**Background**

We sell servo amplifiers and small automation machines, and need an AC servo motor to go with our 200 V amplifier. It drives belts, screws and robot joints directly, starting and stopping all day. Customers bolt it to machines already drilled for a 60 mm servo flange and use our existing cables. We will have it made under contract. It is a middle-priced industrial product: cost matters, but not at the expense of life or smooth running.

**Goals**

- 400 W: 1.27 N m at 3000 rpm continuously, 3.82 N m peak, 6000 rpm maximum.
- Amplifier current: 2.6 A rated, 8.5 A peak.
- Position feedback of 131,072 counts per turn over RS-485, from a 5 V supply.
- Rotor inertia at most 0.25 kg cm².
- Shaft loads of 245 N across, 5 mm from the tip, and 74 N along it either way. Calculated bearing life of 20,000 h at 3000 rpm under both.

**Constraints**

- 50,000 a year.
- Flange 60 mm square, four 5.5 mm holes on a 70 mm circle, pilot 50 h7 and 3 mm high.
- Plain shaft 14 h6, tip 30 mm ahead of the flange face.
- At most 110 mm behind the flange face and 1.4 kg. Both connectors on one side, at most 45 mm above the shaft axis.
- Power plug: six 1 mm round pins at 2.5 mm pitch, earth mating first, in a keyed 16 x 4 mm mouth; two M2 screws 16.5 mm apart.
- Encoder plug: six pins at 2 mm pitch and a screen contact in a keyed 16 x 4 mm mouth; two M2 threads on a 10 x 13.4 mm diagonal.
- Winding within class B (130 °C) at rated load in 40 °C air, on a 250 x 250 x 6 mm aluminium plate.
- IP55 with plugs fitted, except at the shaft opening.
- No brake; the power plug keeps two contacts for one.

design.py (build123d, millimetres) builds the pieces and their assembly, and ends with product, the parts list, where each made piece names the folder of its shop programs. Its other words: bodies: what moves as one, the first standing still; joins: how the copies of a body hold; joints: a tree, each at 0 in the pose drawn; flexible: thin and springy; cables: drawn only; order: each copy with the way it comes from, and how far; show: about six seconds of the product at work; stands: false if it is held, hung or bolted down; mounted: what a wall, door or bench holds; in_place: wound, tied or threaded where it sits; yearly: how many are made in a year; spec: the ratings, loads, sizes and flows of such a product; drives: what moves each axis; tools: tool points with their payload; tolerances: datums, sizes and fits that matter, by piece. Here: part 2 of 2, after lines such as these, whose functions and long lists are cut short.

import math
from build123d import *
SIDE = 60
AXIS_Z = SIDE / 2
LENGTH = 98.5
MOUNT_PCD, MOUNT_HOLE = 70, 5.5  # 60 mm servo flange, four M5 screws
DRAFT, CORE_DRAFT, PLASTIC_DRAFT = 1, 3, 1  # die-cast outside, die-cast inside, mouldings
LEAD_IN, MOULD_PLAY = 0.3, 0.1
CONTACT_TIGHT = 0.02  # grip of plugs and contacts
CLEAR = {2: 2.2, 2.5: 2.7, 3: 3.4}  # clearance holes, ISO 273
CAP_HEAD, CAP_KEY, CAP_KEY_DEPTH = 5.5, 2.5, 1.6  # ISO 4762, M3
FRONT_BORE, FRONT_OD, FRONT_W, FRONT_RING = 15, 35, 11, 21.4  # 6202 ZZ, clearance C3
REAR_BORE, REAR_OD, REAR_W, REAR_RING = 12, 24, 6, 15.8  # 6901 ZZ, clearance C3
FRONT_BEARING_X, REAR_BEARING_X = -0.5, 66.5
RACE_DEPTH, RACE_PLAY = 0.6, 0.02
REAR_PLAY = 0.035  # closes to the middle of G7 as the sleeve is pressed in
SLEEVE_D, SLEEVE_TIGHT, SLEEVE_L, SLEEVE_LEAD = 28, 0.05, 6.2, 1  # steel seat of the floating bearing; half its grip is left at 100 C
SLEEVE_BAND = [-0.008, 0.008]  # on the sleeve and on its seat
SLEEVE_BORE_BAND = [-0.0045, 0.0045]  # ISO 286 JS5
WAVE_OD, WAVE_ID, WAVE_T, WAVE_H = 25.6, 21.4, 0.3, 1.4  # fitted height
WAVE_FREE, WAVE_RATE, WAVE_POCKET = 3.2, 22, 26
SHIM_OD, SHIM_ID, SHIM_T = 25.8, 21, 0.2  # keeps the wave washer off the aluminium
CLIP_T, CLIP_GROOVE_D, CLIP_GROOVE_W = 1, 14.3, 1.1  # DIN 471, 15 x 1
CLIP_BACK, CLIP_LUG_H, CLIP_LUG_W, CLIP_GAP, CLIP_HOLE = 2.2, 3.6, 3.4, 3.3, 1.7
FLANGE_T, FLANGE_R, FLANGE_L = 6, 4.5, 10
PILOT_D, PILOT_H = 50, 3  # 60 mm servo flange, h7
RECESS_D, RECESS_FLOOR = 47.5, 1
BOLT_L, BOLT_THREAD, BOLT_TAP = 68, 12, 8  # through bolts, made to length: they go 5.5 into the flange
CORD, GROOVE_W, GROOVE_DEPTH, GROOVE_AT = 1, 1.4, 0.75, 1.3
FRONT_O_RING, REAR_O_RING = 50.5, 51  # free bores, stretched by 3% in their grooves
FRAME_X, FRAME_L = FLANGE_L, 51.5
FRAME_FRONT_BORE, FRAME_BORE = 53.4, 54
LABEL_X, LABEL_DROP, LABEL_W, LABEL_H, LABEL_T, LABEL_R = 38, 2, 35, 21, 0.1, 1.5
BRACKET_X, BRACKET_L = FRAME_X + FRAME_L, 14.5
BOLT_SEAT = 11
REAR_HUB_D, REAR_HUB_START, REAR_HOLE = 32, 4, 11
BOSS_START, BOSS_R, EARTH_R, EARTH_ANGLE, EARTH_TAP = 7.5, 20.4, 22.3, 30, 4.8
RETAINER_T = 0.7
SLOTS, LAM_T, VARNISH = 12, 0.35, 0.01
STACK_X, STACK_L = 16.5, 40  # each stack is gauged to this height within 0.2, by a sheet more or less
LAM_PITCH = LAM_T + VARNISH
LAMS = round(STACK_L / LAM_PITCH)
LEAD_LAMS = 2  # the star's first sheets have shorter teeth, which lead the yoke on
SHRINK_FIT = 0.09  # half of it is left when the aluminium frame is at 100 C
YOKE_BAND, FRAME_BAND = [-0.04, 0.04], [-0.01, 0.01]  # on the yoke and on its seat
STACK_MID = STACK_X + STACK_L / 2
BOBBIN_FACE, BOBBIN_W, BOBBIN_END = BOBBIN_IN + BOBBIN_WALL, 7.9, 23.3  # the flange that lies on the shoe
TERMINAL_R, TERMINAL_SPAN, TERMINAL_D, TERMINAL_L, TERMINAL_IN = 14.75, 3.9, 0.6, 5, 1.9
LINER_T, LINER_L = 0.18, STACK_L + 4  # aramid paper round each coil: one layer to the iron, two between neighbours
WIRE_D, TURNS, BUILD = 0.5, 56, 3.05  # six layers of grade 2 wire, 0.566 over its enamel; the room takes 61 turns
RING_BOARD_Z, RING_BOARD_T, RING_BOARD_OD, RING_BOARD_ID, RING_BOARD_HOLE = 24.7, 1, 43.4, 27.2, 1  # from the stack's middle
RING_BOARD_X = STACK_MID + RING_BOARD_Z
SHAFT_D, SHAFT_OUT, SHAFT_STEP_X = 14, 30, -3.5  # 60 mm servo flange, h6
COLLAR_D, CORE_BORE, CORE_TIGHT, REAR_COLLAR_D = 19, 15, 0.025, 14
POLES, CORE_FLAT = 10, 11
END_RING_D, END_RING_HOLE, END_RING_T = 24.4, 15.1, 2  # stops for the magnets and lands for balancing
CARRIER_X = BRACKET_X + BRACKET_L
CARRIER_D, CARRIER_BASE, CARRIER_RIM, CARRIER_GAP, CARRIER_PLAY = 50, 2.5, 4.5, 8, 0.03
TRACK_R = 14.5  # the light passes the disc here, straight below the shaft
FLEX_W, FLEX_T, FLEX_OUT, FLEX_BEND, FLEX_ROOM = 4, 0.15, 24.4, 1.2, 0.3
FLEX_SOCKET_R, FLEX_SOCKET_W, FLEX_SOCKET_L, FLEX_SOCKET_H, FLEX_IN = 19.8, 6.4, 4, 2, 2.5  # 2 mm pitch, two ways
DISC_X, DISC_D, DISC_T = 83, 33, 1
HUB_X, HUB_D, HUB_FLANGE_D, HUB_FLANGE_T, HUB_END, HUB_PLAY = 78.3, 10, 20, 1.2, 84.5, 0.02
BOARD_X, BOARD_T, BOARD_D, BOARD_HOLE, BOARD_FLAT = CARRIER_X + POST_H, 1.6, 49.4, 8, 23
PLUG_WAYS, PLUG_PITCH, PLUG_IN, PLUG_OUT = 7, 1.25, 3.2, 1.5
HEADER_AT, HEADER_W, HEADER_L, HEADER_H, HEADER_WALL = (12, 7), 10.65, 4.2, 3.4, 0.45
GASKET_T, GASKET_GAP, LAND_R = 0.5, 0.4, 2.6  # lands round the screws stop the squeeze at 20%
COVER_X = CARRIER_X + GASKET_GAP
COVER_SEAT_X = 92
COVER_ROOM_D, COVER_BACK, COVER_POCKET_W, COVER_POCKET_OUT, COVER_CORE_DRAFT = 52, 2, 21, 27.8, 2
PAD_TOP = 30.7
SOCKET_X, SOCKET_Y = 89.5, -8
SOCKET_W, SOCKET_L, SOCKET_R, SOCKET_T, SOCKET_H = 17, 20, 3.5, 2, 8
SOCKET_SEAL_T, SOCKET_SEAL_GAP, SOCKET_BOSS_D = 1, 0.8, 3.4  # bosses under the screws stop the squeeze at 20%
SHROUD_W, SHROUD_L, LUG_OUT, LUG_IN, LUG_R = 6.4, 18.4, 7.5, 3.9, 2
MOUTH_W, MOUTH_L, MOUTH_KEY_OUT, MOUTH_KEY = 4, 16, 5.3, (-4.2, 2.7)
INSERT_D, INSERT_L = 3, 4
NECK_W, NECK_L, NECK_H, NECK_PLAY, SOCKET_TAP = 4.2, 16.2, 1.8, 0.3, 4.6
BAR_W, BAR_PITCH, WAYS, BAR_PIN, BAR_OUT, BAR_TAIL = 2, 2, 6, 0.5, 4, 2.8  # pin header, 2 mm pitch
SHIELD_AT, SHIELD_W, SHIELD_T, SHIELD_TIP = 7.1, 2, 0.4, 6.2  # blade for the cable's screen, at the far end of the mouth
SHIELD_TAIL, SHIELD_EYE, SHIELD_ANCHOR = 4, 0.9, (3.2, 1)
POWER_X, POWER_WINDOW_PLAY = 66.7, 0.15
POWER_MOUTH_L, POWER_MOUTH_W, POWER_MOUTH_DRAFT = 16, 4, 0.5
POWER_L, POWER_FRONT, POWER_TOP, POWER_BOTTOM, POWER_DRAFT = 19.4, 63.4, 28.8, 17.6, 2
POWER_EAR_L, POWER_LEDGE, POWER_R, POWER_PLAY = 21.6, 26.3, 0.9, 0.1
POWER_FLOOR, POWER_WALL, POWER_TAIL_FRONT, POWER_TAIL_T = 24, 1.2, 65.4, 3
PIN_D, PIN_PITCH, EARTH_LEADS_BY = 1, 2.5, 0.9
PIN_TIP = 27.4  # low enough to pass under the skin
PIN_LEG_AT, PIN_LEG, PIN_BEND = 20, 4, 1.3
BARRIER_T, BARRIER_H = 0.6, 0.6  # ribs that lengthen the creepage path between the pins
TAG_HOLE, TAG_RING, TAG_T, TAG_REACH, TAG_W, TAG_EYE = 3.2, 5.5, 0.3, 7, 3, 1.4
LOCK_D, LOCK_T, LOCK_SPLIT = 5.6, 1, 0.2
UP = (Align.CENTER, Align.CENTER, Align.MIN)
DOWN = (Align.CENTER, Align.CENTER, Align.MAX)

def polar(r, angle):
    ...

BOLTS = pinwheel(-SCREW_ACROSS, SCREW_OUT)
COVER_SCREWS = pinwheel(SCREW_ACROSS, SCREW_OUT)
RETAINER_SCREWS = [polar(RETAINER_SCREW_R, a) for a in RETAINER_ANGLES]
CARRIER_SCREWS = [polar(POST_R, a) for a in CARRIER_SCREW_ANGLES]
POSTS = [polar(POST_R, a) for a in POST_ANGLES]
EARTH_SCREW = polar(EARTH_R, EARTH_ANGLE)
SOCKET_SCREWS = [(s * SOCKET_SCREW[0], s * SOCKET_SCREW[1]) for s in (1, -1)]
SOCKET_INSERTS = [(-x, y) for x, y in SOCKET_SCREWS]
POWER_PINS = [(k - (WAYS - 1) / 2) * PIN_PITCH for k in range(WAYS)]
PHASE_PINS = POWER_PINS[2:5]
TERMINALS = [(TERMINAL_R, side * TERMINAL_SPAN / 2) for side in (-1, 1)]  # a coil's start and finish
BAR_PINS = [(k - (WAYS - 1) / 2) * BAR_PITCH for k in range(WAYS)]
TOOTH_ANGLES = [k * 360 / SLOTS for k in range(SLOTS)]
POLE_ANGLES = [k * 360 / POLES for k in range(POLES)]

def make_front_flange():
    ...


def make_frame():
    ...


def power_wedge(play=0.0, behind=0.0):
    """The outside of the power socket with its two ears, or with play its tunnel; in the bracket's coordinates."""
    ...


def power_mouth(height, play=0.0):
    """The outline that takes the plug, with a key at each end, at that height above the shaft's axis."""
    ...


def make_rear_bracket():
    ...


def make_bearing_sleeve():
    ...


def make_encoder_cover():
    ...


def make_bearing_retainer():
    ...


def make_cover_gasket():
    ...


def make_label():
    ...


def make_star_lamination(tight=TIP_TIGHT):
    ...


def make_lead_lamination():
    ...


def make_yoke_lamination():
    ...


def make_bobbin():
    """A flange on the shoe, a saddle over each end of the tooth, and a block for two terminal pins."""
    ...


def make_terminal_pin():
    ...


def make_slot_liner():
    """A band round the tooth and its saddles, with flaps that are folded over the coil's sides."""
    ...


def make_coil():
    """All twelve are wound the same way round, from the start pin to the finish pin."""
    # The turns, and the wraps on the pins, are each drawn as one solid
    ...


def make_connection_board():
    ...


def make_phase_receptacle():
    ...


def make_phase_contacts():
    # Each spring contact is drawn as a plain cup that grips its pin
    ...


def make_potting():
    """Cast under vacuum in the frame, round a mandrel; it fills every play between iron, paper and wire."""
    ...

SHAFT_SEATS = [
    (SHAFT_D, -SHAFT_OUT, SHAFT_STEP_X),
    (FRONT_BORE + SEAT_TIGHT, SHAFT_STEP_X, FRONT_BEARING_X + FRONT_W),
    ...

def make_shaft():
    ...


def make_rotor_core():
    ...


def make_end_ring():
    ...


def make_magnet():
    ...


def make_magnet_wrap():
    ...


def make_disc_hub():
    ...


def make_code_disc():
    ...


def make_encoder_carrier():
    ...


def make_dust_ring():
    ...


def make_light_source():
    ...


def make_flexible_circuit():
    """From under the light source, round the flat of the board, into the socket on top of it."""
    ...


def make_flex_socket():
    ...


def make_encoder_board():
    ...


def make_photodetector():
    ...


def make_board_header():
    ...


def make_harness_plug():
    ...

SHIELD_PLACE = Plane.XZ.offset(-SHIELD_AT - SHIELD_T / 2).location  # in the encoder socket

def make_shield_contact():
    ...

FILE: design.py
def make_encoder_socket():
    with BuildPart() as socket:
        with BuildSketch():
            RectangleRounded(SOCKET_W, SOCKET_L, SOCKET_R)
        extrude(amount=SOCKET_T, taper=CORE_DRAFT)
        with BuildSketch(Plane.XY.offset(SOCKET_T)):
            with BuildLine():
                FilletPolyline((-SHROUD_W / 2, -SHROUD_L / 2), (LUG_OUT, -SHROUD_L / 2), (LUG_OUT, LUG_IN), (SHROUD_W / 2, LUG_IN),
                               (SHROUD_W / 2, SHROUD_L / 2), (-LUG_OUT, SHROUD_L / 2), (-LUG_OUT, LUG_IN), (-SHROUD_W / 2, LUG_IN),
                               radius=[0.4, LUG_R, 0.6, 1.2, 0.4, LUG_R, 0.6, 0.6], close=True)
            make_face()
        extrude(amount=SOCKET_H - SOCKET_T, taper=PLASTIC_DRAFT / 2)
        with BuildSketch():  # neck, which finds the cover's window
            RectangleRounded(NECK_W, NECK_L, 1)
        extrude(amount=-NECK_H, taper=COVER_CORE_DRAFT)
        with BuildSketch(Plane.XY.offset(SOCKET_H)) as mouth:
            Rectangle(MOUTH_W, MOUTH_L)
            with Locations((0, MOUTH_KEY[0])):
                Rectangle(MOUTH_KEY_OUT, MOUTH_KEY[1] - MOUTH_KEY[0], align=Align.MIN)
            fillet(mouth.vertices(), 0.4)
        extrude(amount=SOCKET_T - SOCKET_H, taper=PLASTIC_DRAFT, mode=Mode.SUBTRACT)
        Box(BAR_W + 2 * MOULD_PLAY, WAYS * BAR_PITCH + 2 * MOULD_PLAY, SOCKET_T, align=UP, mode=Mode.SUBTRACT)  # seat of the pin header
        Box(BAR_W - 0.8, WAYS * BAR_PITCH - 0.8, NECK_H, align=DOWN, mode=Mode.SUBTRACT)
        with Locations(*[(x, y, SOCKET_T) for x, y in SOCKET_SCREWS]):  # room for the screw heads
            Cone(2.1, 2.2, SOCKET_H - SOCKET_T, align=UP, mode=Mode.SUBTRACT)
        with Locations(*SOCKET_SCREWS):
            Cylinder(CLEAR[2] / 2, SOCKET_T, align=UP, mode=Mode.SUBTRACT)
        with Locations(*[(x, y, SOCKET_H) for x, y in SOCKET_INSERTS]):
            Cylinder(INSERT_D / 2, INSERT_L, align=DOWN, mode=Mode.SUBTRACT)
        with Locations(*[(x, y, SOCKET_H - INSERT_L) for x, y in SOCKET_INSERTS]):
            Cylinder(CLEAR[2] / 2, SOCKET_T, align=DOWN, mode=Mode.SUBTRACT)
        with Locations(SHIELD_PLACE):
            add(make_shield_contact(), mode=Mode.SUBTRACT)
    return socket.part


def make_socket_gasket():
    with BuildPart() as gasket:
        with BuildSketch():
            RectangleRounded(SOCKET_W - 2 * LEAD_IN, SOCKET_L - 2 * LEAD_IN, SOCKET_R - LEAD_IN)
            RectangleRounded(NECK_W + 2 * MOULD_PLAY, NECK_L + 2 * MOULD_PLAY, 1 + MOULD_PLAY, mode=Mode.SUBTRACT)
            with Locations(*SOCKET_SCREWS):
                Circle(SOCKET_BOSS_D / 2 + MOULD_PLAY, mode=Mode.SUBTRACT)
        extrude(amount=SOCKET_SEAL_T)
    return gasket.part


def make_power_pin():
    """An upright end for the plug, and a leg along x."""
    with BuildPart() as pin:
        with BuildLine(Plane.XZ):
            FilletPolyline((0, PIN_TIP - PIN_LEG_AT), (0, 0), (PIN_LEG, 0), radius=PIN_BEND)
        with BuildSketch(Plane.XY.offset(PIN_TIP - PIN_LEG_AT)):
            Circle(PIN_D / 2)
        sweep()
        chamfer([pin.edges().sort_by(axis)[-1] for axis in (Axis.X, Axis.Z)], PIN_D / 5)
    return pin.part


# In the bracket's coordinates. The phase pins' legs point forward, into the stator's receptacle; the others to the rear.
PIN_PLACES = [Plane((y, PIN_LEG_AT + EARTH_LEADS_BY * (y == POWER_PINS[-1]), POWER_X - BRACKET_X), (0, 0, -1 if y in PHASE_PINS else 1), (0, 1, 0)).location
              for y in POWER_PINS]


def power_cup():
    """The cored space in the socket's rear, where the earth lead is soldered."""
    under_floor, behind_mouth = POWER_FLOOR - POWER_WALL, POWER_X + POWER_MOUTH_W / 2 + POWER_WALL
    with BuildPart() as cup:
        for top, floor_x in ((POWER_TOP - 1.5 * POWER_WALL, behind_mouth), (under_floor, POWER_TAIL_FRONT + POWER_TAIL_T)):
            with BuildSketch(Plane.XY.offset(BRACKET_L)):
                with Locations((0, POWER_BOTTOM + POWER_WALL)):
                    RectangleRounded(POWER_L - 2 * POWER_WALL, top - POWER_BOTTOM - POWER_WALL, POWER_R, align=(Align.CENTER, Align.MIN))
            extrude(amount=floor_x - CARRIER_X, taper=POWER_DRAFT)
    return cup.part


def power_body():
    """The socket as it fills its mould, with the pins in it."""
    under_floor = POWER_FLOOR - POWER_WALL
    with BuildPart() as socket:
        add(power_wedge())
        with Locations((0, under_floor, POWER_TAIL_FRONT - BRACKET_X)):  # room for the stator's receptacle
            Box(POWER_EAR_L, under_floor, BRACKET_L, align=(Align.CENTER, Align.MAX, Align.MAX), mode=Mode.SUBTRACT)
        add(power_cup(), mode=Mode.SUBTRACT)
        extrude(power_mouth(POWER_TOP), POWER_FLOOR - POWER_TOP, taper=POWER_MOUTH_DRAFT, mode=Mode.SUBTRACT)
        with BuildSketch(Plane((0, POWER_FLOOR, POWER_X - BRACKET_X), (1, 0, 0), (0, 1, 0))):
            with GridLocations(PIN_PITCH, 0, WAYS - 1, 1):
                Rectangle(BARRIER_T, POWER_MOUTH_W)
        extrude(amount=BARRIER_H)
    return socket.part


def make_power_socket():
    with BuildPart() as socket:
        add(power_body())
        with Locations(*PIN_PLACES):
            add(make_power_pin(), mode=Mode.SUBTRACT)
    return socket.part


# ---------------------------------------------------------------- Standard parts


def make_cap_screw(d, length):
    """ISO 4762, M3."""
    with BuildPart() as screw:
        Cylinder(CAP_HEAD / 2, d, align=UP)
        Cylinder(d / 2, length, align=DOWN)
        chamfer([screw.edges().sort_by(Axis.Z)[k] for k in (0, -1)], LEAD_IN)
        with BuildSketch(Plane.XY.offset(d)):
            RegularPolygon(CAP_KEY / 2, 6, major_radius=False)
        extrude(amount=-CAP_KEY_DEPTH, mode=Mode.SUBTRACT)
    return screw.part


def make_through_bolt():
    return make_cap_screw(3, BOLT_L)


def make_pan_screw(d, length):
    """ISO 7045."""
    head_d, head_h = {2: (4, 1.6), 2.5: (5, 2.1), 3: (5.6, 2.4)}[d]
    with BuildPart() as screw:
        Cylinder(head_d / 2, head_h, align=UP)
        fillet(screw.edges().sort_by(Axis.Z)[-1], 0.55 * head_h)
        Cylinder(d / 2, length, align=DOWN)
        chamfer(screw.edges().sort_by(Axis.Z)[0], 0.12 * d)
        with BuildSketch(Plane.XY.offset(head_h)):
            Rectangle(d, d / 4)
            Rectangle(d / 4, d)
        extrude(amount=-0.6 * head_h, mode=Mode.SUBTRACT)
    return screw.part


def make_inner_ring(bore, outside, width):
    with BuildPart() as ring:
        Cylinder(outside / 2, width, align=UP)
        Cylinder(bore / 2, width, align=UP, mode=Mode.SUBTRACT)
        with Locations((0, 0, width / 2)):
            Torus(outside / 2 + width / 4 - RACE_DEPTH, width / 4 + RACE_PLAY, mode=Mode.SUBTRACT)
    return ring.part


def make_outer_ring(inner_ring, outside, width):
    # Balls, cage and both shields are drawn as part of this ring
    with BuildPart() as ring:
        Cylinder(outside / 2, width, align=UP)
        chamfer(ring.edges().filter_by(GeomType.CIRCLE), 0.3)
        Cylinder(inner_ring / 2 + 0.05, width, align=UP, mode=Mode.SUBTRACT)
        with Locations((0, 0, width / 2)):
            Torus(inner_ring / 2 + width / 4 - RACE_DEPTH, width / 4)
    return ring.part


def make_wave_washer():
    turns, wave = [math.radians(10 * k) for k in range(36)], (WAVE_H - WAVE_T) / 2
    rims = [Edge.make_spline([(d / 2 * math.cos(a), d / 2 * math.sin(a), wave + wave * math.cos(3 * a)) for a in turns], periodic=True)
            for d in (WAVE_ID, WAVE_OD)]
    with BuildPart() as washer:
        extrude(Face.make_surface_from_curves(*rims), amount=WAVE_T, dir=(0, 0, 1))
    return washer.part


def make_shim():
    with BuildPart() as shim:
        Cylinder(SHIM_OD / 2, SHIM_T, align=UP)
        Cylinder(SHIM_ID / 2, SHIM_T, align=UP, mode=Mode.SUBTRACT)
    return shim.part


def make_circlip():
    inner, eye = CLIP_GROOVE_D / 2, (CLIP_GAP + CLIP_LUG_W) / 2
    down = math.sqrt((inner + CLIP_LUG_H - CLIP_HOLE) ** 2 - eye ** 2)
    with BuildPart() as clip:
        with BuildSketch() as flat:
            with Locations((0, 0.2 * CLIP_BACK)):  # the ring thins toward its lugs
                Circle(inner + 0.8 * CLIP_BACK)
            with Locations((-eye, -0.6 * inner), (eye, -0.6 * inner)):
                Rectangle(CLIP_LUG_W, inner + CLIP_LUG_H, align=(Align.CENTER, Align.MAX))
            Circle(inner + CLIP_LUG_H, mode=Mode.INTERSECT)
            Circle(inner, mode=Mode.SUBTRACT)
            Rectangle(CLIP_GAP, inner + 2 * CLIP_LUG_H, align=(Align.CENTER, Align.MAX), mode=Mode.SUBTRACT)
            fillet(flat.vertices(), 0.3)
            with Locations((-eye, -down), (eye, -down)):
                Circle(CLIP_HOLE / 2, mode=Mode.SUBTRACT)
        extrude(amount=CLIP_T)
    return clip.part


def make_lock_washer():
    """DIN 7980, M3, pressed flat."""
    with BuildPart() as washer:
        Cylinder(LOCK_D / 2, LOCK_T, align=UP)
        Cylinder(LOCK_D / 2 - LOCK_T, LOCK_T, align=UP, mode=Mode.SUBTRACT)
        with Locations(Location((LOCK_D / 2, 0, LOCK_T / 2), (30, 0, 0))):
            Box(LOCK_D / 2, LOCK_SPLIT, 4 * LOCK_T, mode=Mode.SUBTRACT)
    return washer.part


def make_o_ring(bore):
    with BuildPart() as ring:
        Torus(bore / 2 - GROOVE_DEPTH + CORD / 2, CORD / 2)
    return ring.part


def make_insert():
    with BuildPart() as insert:
        Cylinder(INSERT_D / 2, INSERT_L, align=DOWN)
        Cylinder(2 / 2, INSERT_L, align=DOWN, mode=Mode.SUBTRACT)
    return insert.part


def make_header_pins():
    with BuildPart() as pins:
        with Locations(*[(0, y, -BAR_TAIL) for y in BAR_PINS]):
            Box(BAR_PIN, BAR_PIN, BAR_TAIL + BAR_W + BAR_OUT, align=UP)
    return pins.part


def make_header_bar():
    with BuildPart() as bar:
        Box(BAR_W, WAYS * BAR_PITCH, BAR_W, align=UP)
        with Locations(*[(0, y) for y in BAR_PINS]):
            Box(BAR_PIN - CONTACT_TIGHT, BAR_PIN - CONTACT_TIGHT, BAR_W, align=UP, mode=Mode.SUBTRACT)
    return bar.part


def make_earth_tag():
    with BuildPart() as tag:
        with BuildSketch():
            Circle(TAG_RING / 2)
            SlotCenterPoint((TAG_REACH / 2, 0), (TAG_REACH, 0), TAG_W)
            Circle(TAG_HOLE / 2, mode=Mode.SUBTRACT)
            with Locations((TAG_REACH, 0)):
                Circle(TAG_EYE / 2, mode=Mode.SUBTRACT)
        extrude(amount=TAG_T)
    return tag.part


# ---------------------------------------------------------------- Places


def station(x, at=(0, 0), turn=0, forward=False):
    """A place on or beside the shaft's axis; the piece's z points to the rear, or forward."""
    return Plane((x, 0, AXIS_Z), (0, 1, 0), (1, 0, 0)).location * Pos(*at) * Rot(0, 0, turn) * Rot(0, 180 * forward, 0)


def on_pad(z, at=(0, 0)):
    """A place on the encoder socket, so high above its underside."""
    return Pos(SOCKET_X + at[0], SOCKET_Y + at[1], AXIS_Z + PAD_TOP + SOCKET_SEAL_GAP + z)


GROOVE_MID = GROOVE_AT + GROOVE_W / 2
LAMP_X = CARRIER_X + CARRIER_BASE
TAG_TURN = EARTH_ANGLE + 90
TERMINAL_X = STACK_MID + BOBBIN_END - TERMINAL_IN

if __name__ == "__main__":
    lead, star, yoke = make_lead_lamination(), make_star_lamination(), make_yoke_lamination()
    bobbin, terminal, liner, coil = make_bobbin(), make_terminal_pin(), make_slot_liner(), make_coil()
    end_ring, magnet, pin, insert = make_end_ring(), make_magnet(), make_power_pin(), make_insert()
    bolt, cover_screw, retainer_screw = make_through_bolt(), make_pan_screw(3, 22), make_pan_screw(2.5, 5)
    carrier_screw, board_screw, socket_screw = make_pan_screw(2.5, 8), make_pan_screw(2, 5), make_pan_screw(2, 6)
    assembly = Compound(children=[
        station(FRAME_X) * make_frame(),  # Frame-1
        station(0) * make_front_flange(),  # Front flange-1
        station(BRACKET_X) * make_rear_bracket(),  # Rear bracket-1
        station(COVER_X) * make_encoder_cover(),  # Encoder cover-1
        station(FLANGE_L + GROOVE_MID) * make_o_ring(FRAME_FRONT_BORE),  # Front O-ring-1
        station(BRACKET_X - GROOVE_MID) * make_o_ring(FRAME_BORE),  # Rear O-ring-1
        *[station(BRACKET_X + BOLT_SEAT, at) * bolt for at in BOLTS],  # Through bolt
        station(CARRIER_X - (GASKET_T - GASKET_GAP) / 2) * make_cover_gasket(),  # Cover gasket-1
        *[station(COVER_SEAT_X, at) * cover_screw for at in COVER_SCREWS],  # Cover screw
        Pos(LABEL_X, -SIDE / 2, AXIS_Z - LABEL_DROP) * Rot(90, 0, 0) * make_label(),  # Label-1
        *[station(STACK_X + k * LAM_PITCH) * lead for k in range(LEAD_LAMS)],  # Lead lamination
        *[station(STACK_X + k * LAM_PITCH) * star for k in range(LEAD_LAMS, LAMS)],  # Star lamination
        *[station(STACK_X + k * LAM_PITCH) * yoke for k in range(LAMS)],  # Yoke lamination
        *[station(STACK_MID, turn=a) * bobbin for a in TOOTH_ANGLES],  # Bobbin
        *[station(TERMINAL_X, turn=a) * Pos(*at) * terminal for a in TOOTH_ANGLES for at in TERMINALS],  # Terminal pin
        *[station(STACK_MID, turn=a) * liner for a in TOOTH_ANGLES],  # Slot liner
        *[station(STACK_MID, turn=a) * coil for a in TOOTH_ANGLES],  # Coil
        station(STACK_MID) * make_potting(),  # Potting-1
        station(RING_BOARD_X) * make_connection_board(),  # Connection board-1
        station(RING_BOARD_X + RING_BOARD_T) * make_phase_receptacle(),  # Phase receptacle-1
        station(RING_BOARD_X + RING_BOARD_T) * make_phase_contacts(),  # Phase contacts-1
        station(BRACKET_X) * make_power_socket(),  # Power socket-1
        *[station(BRACKET_X) * place * pin for place in PIN_PLACES],  # Power pin
        station(CARRIER_X, EARTH_SCREW, TAG_TURN) * make_earth_tag(),  # Earth tag-1
        station(CARRIER_X + TAG_T, EARTH_SCREW) * make_lock_washer(),  # Lock washer-1
        station(CARRIER_X + TAG_T + LOCK_T, EARTH_SCREW) * make_pan_screw(3, 5),  # Earth screw-1
        station(0) * make_shaft(),  # Shaft-1
        station(STACK_X) * make_rotor_core(),  # Rotor core-1
        *[station(x) * end_ring for x in (STACK_X - END_RING_T, STACK_X + STACK_L)],  # End ring
        *[station(STACK_X, turn=a) * magnet for a in POLE_ANGLES],  # Magnet
        station(STACK_X) * make_magnet_wrap(),  # Magnet wrap-1
        station(FRONT_BEARING_X) * make_inner_ring(FRONT_BORE, FRONT_RING, FRONT_W),  # Front bearing inner-1
        station(FRONT_BEARING_X) * make_outer_ring(FRONT_RING, FRONT_OD, FRONT_W),  # Front bearing outer-1
        station(FRONT_BEARING_X - CLIP_T) * make_circlip(),  # Circlip-1
        station(BRACKET_X + REAR_HUB_START) * make_bearing_sleeve(),  # Bearing sleeve-1
        station(REAR_BEARING_X) * make_inner_ring(REAR_BORE, REAR_RING, REAR_W),  # Rear bearing inner-1
        station(REAR_BEARING_X) * make_outer_ring(REAR_RING, REAR_OD, REAR_W),  # Rear bearing outer-1
        station(REAR_BEARING_X + REAR_W) * make_wave_washer(),  # Wave washer-1
        station(REAR_BEARING_X + REAR_W + WAVE_H) * make_shim(),  # Shim-1
        station(RECESS_FLOOR, forward=True) * make_bearing_retainer(),  # Bearing retainer-1
        *[station(RECESS_FLOOR - RETAINER_T, at, forward=True) * retainer_screw for at in RETAINER_SCREWS],  # Retainer screw
        station(CARRIER_X) * make_encoder_carrier(),  # Encoder carrier-1
        *[station(CARRIER_X + CARRIER_RIM, at) * carrier_screw for at in CARRIER_SCREWS],  # Carrier screw
        station(LAMP_X) * make_dust_ring(),  # Dust ring-1
        station(LAMP_X) * make_flexible_circuit(),  # Flexible circuit-1
        station(LAMP_X + FLEX_T, (0, -TRACK_R)) * make_light_source(),  # Light source-1
        station(HUB_X) * make_disc_hub(),  # Disc hub-1
        station(DISC_X) * make_code_disc(),  # Code disc-1
        station(HUB_END) * make_cap_screw(3, 8),  # Hub screw-1
        station(BOARD_X) * make_encoder_board(),  # Encoder board-1
        station(BOARD_X, (0, -TRACK_R)) * make_photodetector(),  # Photodetector-1
        station(BOARD_X + BOARD_T, (0, -FLEX_SOCKET_R)) * make_flex_socket(),  # Flex socket-1
        station(BOARD_X + BOARD_T, HEADER_AT) * make_board_header(),  # Board header-1
        station(BOARD_X + BOARD_T, HEADER_AT) * make_harness_plug(),  # Harness plug-1
        *[station(BOARD_X + BOARD_T, at) * board_screw for at in POSTS],  # Board screw
        on_pad(-(SOCKET_SEAL_T + SOCKET_SEAL_GAP) / 2) * make_socket_gasket(),  # Socket gasket-1
        on_pad(0) * make_encoder_socket(),  # Encoder socket-1
        on_pad(0) * SHIELD_PLACE * make_shield_contact(),  # Shield contact-1
        on_pad(0) * make_header_bar(),  # Header bar-1
        on_pad(0) * make_header_pins(),  # Header pins-1
        *[on_pad(SOCKET_H, at) * insert for at in SOCKET_INSERTS],  # Insert
        *[on_pad(SOCKET_T, at) * socket_screw for at in SOCKET_SCREWS],  # Socket screw
    ])


# ---------------------------------------------------------------- Wiring

FRONT, REAR, ABOVE, BELOW, NEAR, FAR = [-1, 0, 0], [1, 0, 0], [0, 0, 1], [0, 0, -1], [0, -1, 0], [0, 1, 0]
LEAD_D, SIGNAL_D = 1.1, 0.7  # AWG 22 and AWG 28, ETFE
LEAD_LOOP = 5  # radius of the earth lead's slack


def via(x, at, heading):
    return ["frame", [x, at[0], AXIS_Z + at[1]], heading]


def earth_lead():
    """From the earth pin's leg, out of the socket's rear, and in a slack loop to the tag on the bracket."""
    leg = (POWER_PINS[-1], PIN_LEG_AT + EARTH_LEADS_BY)
    eye = [a + b for a, b in zip(EARTH_SCREW, polar(TAG_REACH, TAG_TURN))]
    return {"d": LEAD_D, "finish": "green plastic", "through": [
        via(POWER_X + PIN_LEG, leg, REAR),
        via(CARRIER_X + TAG_T, leg, REAR),
        via(CARRIER_X + TAG_T + LEAD_LOOP, [(a + b) / 2 for a, b in zip(leg, eye)], [0, eye[0] - leg[0], eye[1] - leg[1]]),
        via(CARRIER_X + TAG_T, eye, FRONT)]}


def signal_wire(way, colour):
    """From a contact of the encoder socket, in a service loop behind the board, into the harness plug."""
    at, tail = (-BAR_PINS[way - 1], BAR_TAIL) if way else (SHIELD_AT, SHIELD_TAIL)
    y, plug_y = SOCKET_Y + at, HEADER_AT[0] + (way - (PLUG_WAYS - 1) / 2) * PLUG_PITCH
    plug_x, plug_z = BOARD_X + BOARD_T + HEADER_H / 2, HEADER_AT[1] - HEADER_L / 2 - PLUG_OUT
    loop_x, loop_z = COVER_SEAT_X + 1, -4
    turn_z = math.sqrt((COVER_ROOM_D / 2) ** 2 - y ** 2) + SIGNAL_D  # the wire turns to the rear as it leaves the cover's window
    return {"d": SIGNAL_D, "finish": colour, "through": [
        via(SOCKET_X, (y, PAD_TOP + SOCKET_SEAL_GAP - tail), BELOW),
        via(SOCKET_X, (y, turn_z), BELOW),
        via(loop_x, (y, turn_z - 8), BELOW),
        via(loop_x, (y, loop_z), BELOW),
        via(loop_x, ((y + plug_y) / 2, loop_z - (plug_y - y) / 2), FAR),
        via((plug_x + loop_x) / 2 - 0.5, (plug_y, loop_z), [-0.25, 0, 1]),
        via(plug_x, (plug_y, plug_z), ABOVE)]}


# ---------------------------------------------------------------- Product


def copies(name, count):
    return [f"{name}-{k + 1}" for k in range(count)]


def put(names, way=None, travel=20):
    step = {"put": [names] if isinstance(names, str) else names}
    return {**step, "from": way, "travel": travel} if way else step


def outward(angle):
    return [0, *polar(1, angle)]


def stacked(sheets):
    first, *others = sheets
    return [put(first), *(put(sheet, REAR, 2) for sheet in others)]


def bonded(sheets):
    return [[a, b, "glue"] for a, b in zip(sheets, sheets[1:])]  # the strip's bonding varnish, baked in the stack


def limits(*fits):
    """Limits on round faces about the shaft's axis; each is a diameter, a place along it and a band on the size as drawn."""
    return {"features": [{"at": [d / 2, 0, z], "size": band} for d, z, band in fits]}

STAR = [*copies("Lead lamination", LEAD_LAMS), *copies("Star lamination", LAMS - LEAD_LAMS)]
YOKE = copies("Yoke lamination", LAMS)
POLE_PARTS = [(f"Bobbin-{k}", [f"Terminal pin-{2 * k - 1}", f"Terminal pin-{2 * k}"], f"Slot liner-{k}", f"Coil-{k}") for k in range(1, SLOTS + 1)]
PAINT, RESIN = "#11181d paint", "#0d0f10 plastic"

product = {
    "name": "AC servo motor, 400 W, 60 mm flange",
    "yearly": 50000,
    "pieces": {
        "Frame": {"folder": "frame", "material": "aluminium 6063-T6", "finish": PAINT, "inside": "aluminium"},
        # The flange's mounting face and pilot are masked and stay bare metal
        "Front flange": {"folder": "front_flange", "material": "aluminium A380", "finish": PAINT, "inside": "aluminium"},
        "Rear bracket": {"folder": "rear_bracket", "material": "aluminium A380", "finish": PAINT},
        "Encoder cover": {"folder": "encoder_cover", "material": "aluminium A380", "finish": PAINT, "inside": "aluminium"},
        "Through bolt": {"folder": "through_bolt", "material": "bolt steel 23MnB4", "finish": "blackened steel"},
        "Bearing retainer": {"folder": "bearing_retainer", "material": "steel DC01", "finish": PAINT},
        "Cover gasket": {"folder": "cover_gasket", "material": "rubber NBR", "finish": "black rubber"},  # both gaskets 50 Shore A
        "Label": {"folder": "label", "material": "PET", "finish": "#dcdcd2 plastic"},
        "Bearing sleeve": {"folder": "bearing_sleeve", "material": "steel C45", "finish": "steel"},
        "Lead lamination": {"folder": "lead_lamination", "material": "electrical steel M270-35A", "finish": "steel"},
        "Star lamination": {"folder": "star_lamination", "material": "electrical steel M270-35A", "finish": "steel"},
        "Yoke lamination": {"folder": "yoke_lamination", "material": "electrical steel M270-35A", "finish": "steel"},
        "Bobbin": {"folder": "bobbin", "material": "PPS-GF40", "finish": "#8a6a45 plastic"},
        "Connection board": {"folder": "connection_board", "material": "FR4", "finish": "green plastic"},
        "Power socket": {"folder": "power_socket", "material": "PBT-GF30 V0", "finish": RESIN},
        "Power pin": {"folder": "power_pin", "material": "brass C260", "finish": "gold"},
        "Shaft": {"folder": "shaft", "material": "steel C45", "finish": "steel"},
        "Rotor core": {"folder": "rotor_core", "material": "sintered steel", "finish": "steel"},
        "End ring": {"folder": "end_ring", "material": "aluminium 5052-H32", "finish": "aluminium"},
        "Encoder carrier": {"folder": "encoder_carrier", "material": "aluminium A380", "finish": "aluminium"},
        "Dust ring": {"folder": "dust_ring", "material": "PBT-GF30", "finish": RESIN},
        "Disc hub": {"folder": "disc_hub", "material": "aluminium 6061-T6", "finish": "aluminium"},
        "Encoder board": {"folder": "encoder_board", "material": "FR4", "finish": "green plastic"},
        "Encoder socket": {"folder": "encoder_socket", "material": "PBT-GF30 V0", "finish": RESIN},
        "Shield contact": {"folder": "shield_contact", "material": "brass C260", "finish": "tinned"},
        "Socket gasket": {"folder": "socket_gasket", "material": "rubber NBR", "finish": "black rubber"},
        # Only wire, paper, resin and tape are bought: the maker winds the coils, casts the potting and wraps the rotor
        "Coil": {"bought": f"self-bonding enamelled copper winding wire {WIRE_D} mm, grade 2, class F, {TURNS} turns", "material": "copper", "finish": "copper", "grams": 10.3},
        "Slot liner": {"bought": f"aramid paper insulating tape {LINER_T} mm, class H", "material": "aramid paper", "finish": "#efe6c8 plastic", "grams": 0.33, "flexible": True},
        "Potting": {"bought": "heat-conducting epoxy resin for vacuum casting, class F", "material": "epoxy resin", "finish": "#3a2f28 plastic", "grams": 21},
        "Terminal pin": {"bought": "bobbin terminal pin 0.6 x 5, swaged, pointed", "material": "phosphor bronze, tinned", "finish": "tinned", "grams": 0.012},
        "Phase receptacle": {"bought": "board receptacle 2.5 mm, 3 ways, top entry, for 1 mm pins, 250 V 9 A", "material": "LCP", "finish": "white plastic", "grams": 0.08},
        "Phase contacts": {"bought": "board receptacle 2.5 mm, 3 ways, top entry, for 1 mm pins, 250 V 9 A", "material": "copper alloy, gold plated", "finish": "gold", "grams": 0.1},
        # The magnets are bonded unmagnetised; the rotor is magnetised once it is wrapped and balanced
        "Magnet": {"bought": "neodymium loaf magnet N48SH, 40 x 7 x 2.8, nickel plated", "material": "neodymium", "finish": "nickel", "grams": 5.6},
        "Magnet wrap": {"bought": "glass-fibre banding tape with epoxy resin, 0.15 mm", "material": "glass fibre", "finish": "#cfc79a plastic", "grams": 1},
        "Front bearing inner": {"bought": "BEARING 6202"},
        "Front bearing outer": {"bought": "BEARING 6202"},
        "Rear bearing inner": {"bought": "BEARING 6901"},
        "Rear bearing outer": {"bought": "BEARING 6901"},
        "Circlip": {"bought": "shaft circlip DIN 471 15 x 1, groove 14.3 x 1.1", "material": "spring steel", "finish": "blackened spring steel", "grams": 0.718},
        "Wave washer": {"bought": f"wave spring washer 25.6 x 21.4 x 0.3, {WAVE_RATE * (WAVE_FREE - WAVE_H):.0f} N", "material": "spring steel", "finish": "bright steel", "grams": 0.365, "flexible": True},
        "Shim": {"bought": "bearing shim 21 x 25.8 x 0.2, hardened", "material": "spring steel", "finish": "bright steel", "grams": 0.28},
        "Front O-ring": {"bought": f"ORING {FRONT_O_RING}x{CORD}", "material": "rubber NBR"},
        "Rear O-ring": {"bought": f"ORING {REAR_O_RING}x{CORD}", "material": "rubber NBR"},
        "Code disc": {"bought": "chrome-on-glass code disc 33 x 10.6 x 1, 512 lines with nonius tracks", "material": "glass", "finish": "chrome", "grams": 1.9},
        "Light source": {"bought": "infrared LED 850 nm with collimating lens, 4.4 mm, 1.5 V 15 mA, to 125 C", "material": "metal and glass", "finish": "clear", "grams": 0.1},
        "Flexible circuit": {"bought": "polyimide flat jumper, 2 ways, 4 mm wide", "material": "polyimide and copper", "finish": "#d9821a plastic", "grams": 0.03, "flexible": True},
        "Flex socket": {"bought": "FPC socket 2 mm, 2 ways, side entry, with slide lock, to 125 C", "material": "LCP", "finish": "#e6e0cc plastic", "grams": 0.1},
        "Photodetector": {"bought": "photodiode array for nonius encoders, optical QFN-32 5 x 5, 3.3 V, to 125 C", "material": "epoxy and glass", "finish": "#55585f plastic", "grams": 0.1},
        "Board header": {"bought": "wire-to-board header 1.25 mm, 7 ways, side entry, 1 A", "material": "PA6-GF30", "finish": "#e08a3c plastic", "grams": 0.2},
        "Harness plug": {"bought": "crimp housing 1.25 mm, 7 ways, keyed, 1 A", "material": "PA6", "finish": "white plastic", "grams": 0.15},
        "Header bar": {"bought": "pin header 1x6, 2 mm pitch, straight", "material": "pa6 or pbt, glass-filled", "finish": "black plastic", "grams": 0.058},
        "Header pins": {"bought": "pin header 1x6, 2 mm pitch, straight", "material": "brass, gold flash", "finish": "gold", "grams": 0.112},
        "Earth tag": {"bought": "solder tag M3, short tail", "material": "brass, tinned", "finish": "tinned", "grams": 0.08},
        "Insert": {"bought": "INSERT M2x4"},
        "Hub screw": {"bought": "ISO4762 M3x8"},
        "Cover screw": {"bought": "ISO7045 M3x22", "finish": "blackened steel"},
        "Retainer screw": {"bought": "ISO7045 M2.5x5", "finish": "blackened steel"},
        "Socket screw": {"bought": "ISO7045 M2x6", "finish": "blackened steel"},
        "Carrier screw": {"bought": "ISO7045 M2.5x8"},
        "Board screw": {"bought": "ISO7045 M2x5"},
        "Earth screw": {"bought": "ISO7045 M3x5"},
        "Lock washer": {"bought": "spring lock washer M3, DIN 7980, square section, 3.1 x 5.6 x 1", "material": "zinc steel", "finish": "zinc steel", "grams": 0.102},
    },
    "bodies": {
        "frame": ["Frame-1"],
        "rotor": ["Shaft-1", "Rotor core-1", *copies("End ring", 2), *copies("Magnet", POLES), "Magnet wrap-1", "Front bearing inner-1", "Circlip-1",
                  "Rear bearing inner-1", "Disc hub-1", "Code disc-1", "Hub screw-1"],
    },
    "joins": [
        *bonded(STAR), *bonded(YOKE),
        *[[tips, ring, "press"] for tips, ring in zip(STAR[LEAD_LAMS:], YOKE[LEAD_LAMS:])],  # the yoke is heated to 170 C and shrunk on
        *[[sheet, "Frame-1", "press"] for sheet in YOKE],  # the frame is heated to 160 C and shrunk on
        *[join for bobbin, pins, liner, coil in POLE_PARTS for join in (
            [liner, bobbin, "glue"], [coil, liner, "glue"], ["Potting-1", coil, "glue"], ["Potting-1", bobbin, "glue"],  # baked, and cast round
            *([pin, part, how] for pin in pins for part, how in ((bobbin, "overmould"), (coil, "solder"), ("Connection board-1", "solder"))))],
        *[["Potting-1", part, "glue"] for part in ("Frame-1", STAR[0], YOKE[0], "Connection board-1", "Phase receptacle-1")],  # cast round them
        ["Phase contacts-1", "Connection board-1", "solder"],
        ["Power socket-1", "Rear bracket-1", "glue"],  # bedded in sealant; the bracket's skin holds it down, carrier and cover hold it in
        *[["Power socket-1", pin, "overmould"] for pin in copies("Power pin", WAYS)],
        ["Bearing sleeve-1", "Rear bracket-1", "press"],
        ["Front bearing outer-1", "Front flange-1", "glue"],  # retaining compound, cured under the preload
        *[[part, "Shaft-1", "press"] for part in ("Rotor core-1", "Front bearing inner-1", "Rear bearing inner-1")],
        *[[part, "Rotor core-1", "glue"] for part in (*copies("End ring", 2), *copies("Magnet", POLES))],
        *[["Magnet wrap-1", magnet, "glue"] for magnet in copies("Magnet", POLES)],
        ["Code disc-1", "Disc hub-1", "glue"],
        ["Light source-1", "Flexible circuit-1", "solder"],
        ["Light source-1", "Dust ring-1", "glue"],
        ["Dust ring-1", "Encoder carrier-1", "glue"],
        ["Hub screw-1", "Shaft-1", "glue"],  # thread locker
        *[[screw, "Front flange-1", "glue"] for screw in (*copies("Retainer screw", 3), *copies("Through bolt", 4))],  # thread locker
        *[[part, "Encoder board-1", "solder"] for part in ("Flex socket-1", "Photodetector-1", "Board header-1")],
        ["Harness plug-1", "Board header-1", "press"],  # held by its contacts and a friction lock
        ["Header bar-1", "Encoder socket-1", "glue"],  # bedded in sealant
        ["Encoder socket-1", "Shield contact-1", "overmould"],
        *[[insert, "Encoder socket-1", "press"] for insert in copies("Insert", 2)],  # knurled and melted in
        ["Label-1", "Frame-1", "glue"],
    ],
    # Press and shrink fits are drawn at the middle of their bands; the output end and the pilot at their nominal sizes
    "tolerances": {
        "Shaft": limits(*[(d, (start + end) / 2, band) for (d, start, end), band in zip(SHAFT_SEATS, ("h6", "js5", "js5", "js5", "h6"))]),
        "Rotor core": limits((CORE_BORE, STACK_L / 2, "JS7")),
        "Front flange": limits((PILOT_D, -PILOT_H / 2, "h7")),
        "Frame": limits((FRAME_BORE, STACK_MID - FRAME_X, FRAME_BAND)),
        "Yoke lamination": limits((FRAME_BORE + SHRINK_FIT, LAM_T / 2, YOKE_BAND)),
        "Rear bracket": limits((SLEEVE_D, REAR_HUB_START + SLEEVE_L / 2, SLEEVE_BAND)),
        "Bearing sleeve": limits((SLEEVE_D + SLEEVE_TIGHT, SLEEVE_L / 2, SLEEVE_BAND), (REAR_OD + REAR_PLAY, SLEEVE_L / 2, SLEEVE_BORE_BAND)),
    },
    "joints": [{"name": "shaft", "type": "hinge", "on": "frame", "moves": "rotor", "at": [0, 0, AXIS_Z], "axis": REAR}],
    "drives": [{"joint": "shaft", "by": ["Coil-1", "Magnet-1"], "rated": 1.27, "peak": 3.82, "speed": 6000 * 6, "brake": False}],  # 6000 rpm
    "tools": [{"on": "Shaft-1", "at": [-SHAFT_OUT, 0, AXIS_Z], "payload_kg": 25}],
    # Power: 3 x 200 V from the amplifier, 2.6 A rated and 8.5 A peak, on pins 3 to 5 (U, V, W) of the power socket. Their legs plug
    #   into the receptacle on the connection board, which joins four coils a phase in star, 2.0 ohm a phase. Pin 6 is the earth and
    #   mates first; pins 1 and 2 serve the brake of other versions. The amplifier holds the fuses, limits the current, works the
    #   winding's heat out from it, and cuts this supply for a stop.
    # Heat: about 63 W at the rated point; on a 250 x 250 x 6 plate in 40 C air the frame reaches 87 C and the winding 100 C.
    # Encoder: 5 V, 0.1 A from the amplifier on ways 1 and 2 of the encoder socket, RS-485 data on ways 5 and 6, and the cable's screen on
    #   the shield contact, by five wires to the encoder board. The board takes the screen to the housing by one of its posts, makes
    #   3.3 V, and feeds the light source with 15 mA through the flexible circuit.
    # The signal wires are soldered to the socket's contacts and crimped in the plug; sleeves and crimp contacts are left off
    "cables": [
        earth_lead(),
        *[signal_wire(way, colour) for way, colour in ((0, "green plastic"), (1, "red plastic"), (2, "black plastic"), (5, "#6fb3e0 plastic"), (6, "white plastic"))],
    ],
    "order": [
        {"group": "star", "steps": stacked(STAR)},
        {"group": "yoke", "steps": stacked(YOKE)},
        *[{"group": f"pole {k + 1}", "steps": [put(pins), put(bobbin, FRONT, 6), {"put": [liner], "in_place": "wound"}, {"put": [coil], "in_place": "wound"}]}
          for k, (bobbin, pins, liner, coil) in enumerate(POLE_PARTS)],  # moulded round its pins; wound and baked on an arbor of the tooth's size
        {"group": "ring board", "steps": [put("Connection board-1"), put(["Phase receptacle-1", "Phase contacts-1"], REAR, 6)]},
        {"group": "stator", "steps": [
            put("@star"),
            *[put(f"@pole {k + 1}", outward(a), 12) for k, a in enumerate(TOOTH_ANGLES)],
            put("@yoke", FRONT, 47),  # to a stop on the mandrel that holds the star
            put("@ring board", REAR, 8)]},
        {"group": "flange", "steps": [put("Front flange-1"), put("Front O-ring-1", REAR, 8)]},
        {"group": "bracket", "steps": [
            put("Rear bracket-1"), put("Shim-1", FRONT), put("Wave washer-1", FRONT), put("Bearing sleeve-1", FRONT), put("Rear O-ring-1", FRONT, 8)]},
        {"group": "power inlet", "steps": [put(copies("Power pin", WAYS)), put("Power socket-1", REAR, 12)]},
        {"group": "encoder inlet", "steps": [
            put("Shield contact-1"), put("Encoder socket-1", BELOW, 14),
            put(copies("Insert", 2), ABOVE, 8), put(["Header bar-1", "Header pins-1"], ABOVE, 14)]},
        {"group": "rotor", "steps": [
            put("Shaft-1"),
            put("End ring-1", REAR, 70), put("Rotor core-1", REAR, 70),
            *[put(f"Magnet-{k + 1}", outward(a), 8) for k, a in enumerate(POLE_ANGLES)],
            put("End ring-2", REAR, 28),
            {"put": ["Magnet wrap-1"], "in_place": "wound"},
            put(["Front bearing inner-1", "Front bearing outer-1"], FRONT, 45),
            {"put": ["Circlip-1"], "in_place": "opened"},
            put(["Rear bearing inner-1", "Rear bearing outer-1"], REAR, 22)]},
        {"group": "lamp", "steps": [put("Flexible circuit-1"), put("Light source-1", REAR, 12)]},
        {"group": "lamp holder", "steps": [put("Dust ring-1"), put("@lamp", FRONT, 14)]},
        {"group": "board", "steps": [put("Encoder board-1"), put("Photodetector-1", FRONT, 6), put(["Board header-1", "Flex socket-1"], REAR, 6)]},
        {"group": "cover", "steps": [
            put("Encoder cover-1"), put("Socket gasket-1", ABOVE, 6), put("@encoder inlet", ABOVE, 10), put(copies("Socket screw", 2), ABOVE, 16)]},
        put("Frame-1"),
        put("@stator", REAR, 52),  # the fixture clocks it by its receptacle
        {"put": ["Potting-1"], "in_place": "poured"},
        put("@flange", FRONT),
        put("@bracket", REAR),
        put(copies("Through bolt", 4), REAR, 80),
        put("@power inlet", REAR, 16),
        put("Earth tag-1", REAR), put("Lock washer-1", REAR), put("Earth screw-1", REAR),
        put("@rotor", FRONT, 90),  # between two centres, the rear one through the bracket, so that the magnets never touch the bore
        put("Bearing retainer-1", FRONT, 35),
        put(copies("Retainer screw", 3), FRONT),
        put("Encoder carrier-1", REAR),
        put(copies("Carrier screw", 2), REAR),  # these and the board's screws carry thread locker too
        put("@lamp holder", REAR),
        put("Disc hub-1", REAR),
        put("Hub screw-1", REAR),
        put("Code disc-1", REAR, 8),  # centred by its tracks while the shaft turns, then bonded
        put("@board", REAR),  # the flexible circuit stands straight up beside it, and is then bent into its socket
        put(copies("Board screw", 3), REAR),
        {"put": ["Harness plug-1"], "path": [[0, 0, -PLUG_IN - 1], [10, 0, 0]]},  # with the cover and its gasket hanging on the wires
        put("Cover gasket-1", REAR),
        put("@cover", REAR, 30),
        put(copies("Cover screw", 4), REAR, 32),
        put("Label-1", NEAR, 10),
    ],
    "show": [
        {"move": {"shaft": 90}, "seconds": 0.7},
        {"move": {"shaft": 180}, "seconds": 0.7},
        {"move": {"shaft": 1260}, "seconds": 2.6, "steady": True},
        {"move": {"shaft": 0}, "seconds": 2},
    ],
    "stands": False,
    "mounted": ["Front flange-1"],
    "spec": {
        "size": [LENGTH + SHAFT_OUT, SIDE, AXIS_Z + PAD_TOP + SOCKET_SEAL_GAP + SOCKET_H],
        "grams": 1200,
        "volts": 200,
        "watts": 400,
        "mates": [["Front flange-1", f"PCD {MOUNT_PCD}"]],
        "loads": [
            {"on": "Shaft-1", "newtons": 245, "way": BELOW, "at": [5 - SHAFT_OUT, 0, AXIS_Z]},
            {"on": "Shaft-1", "newtons": 74, "way": REAR, "at": [-SHAFT_OUT, 0, AXIS_Z]},
            {"joint": "shaft", "newton_metres": 3.82},
        ],
    },
}
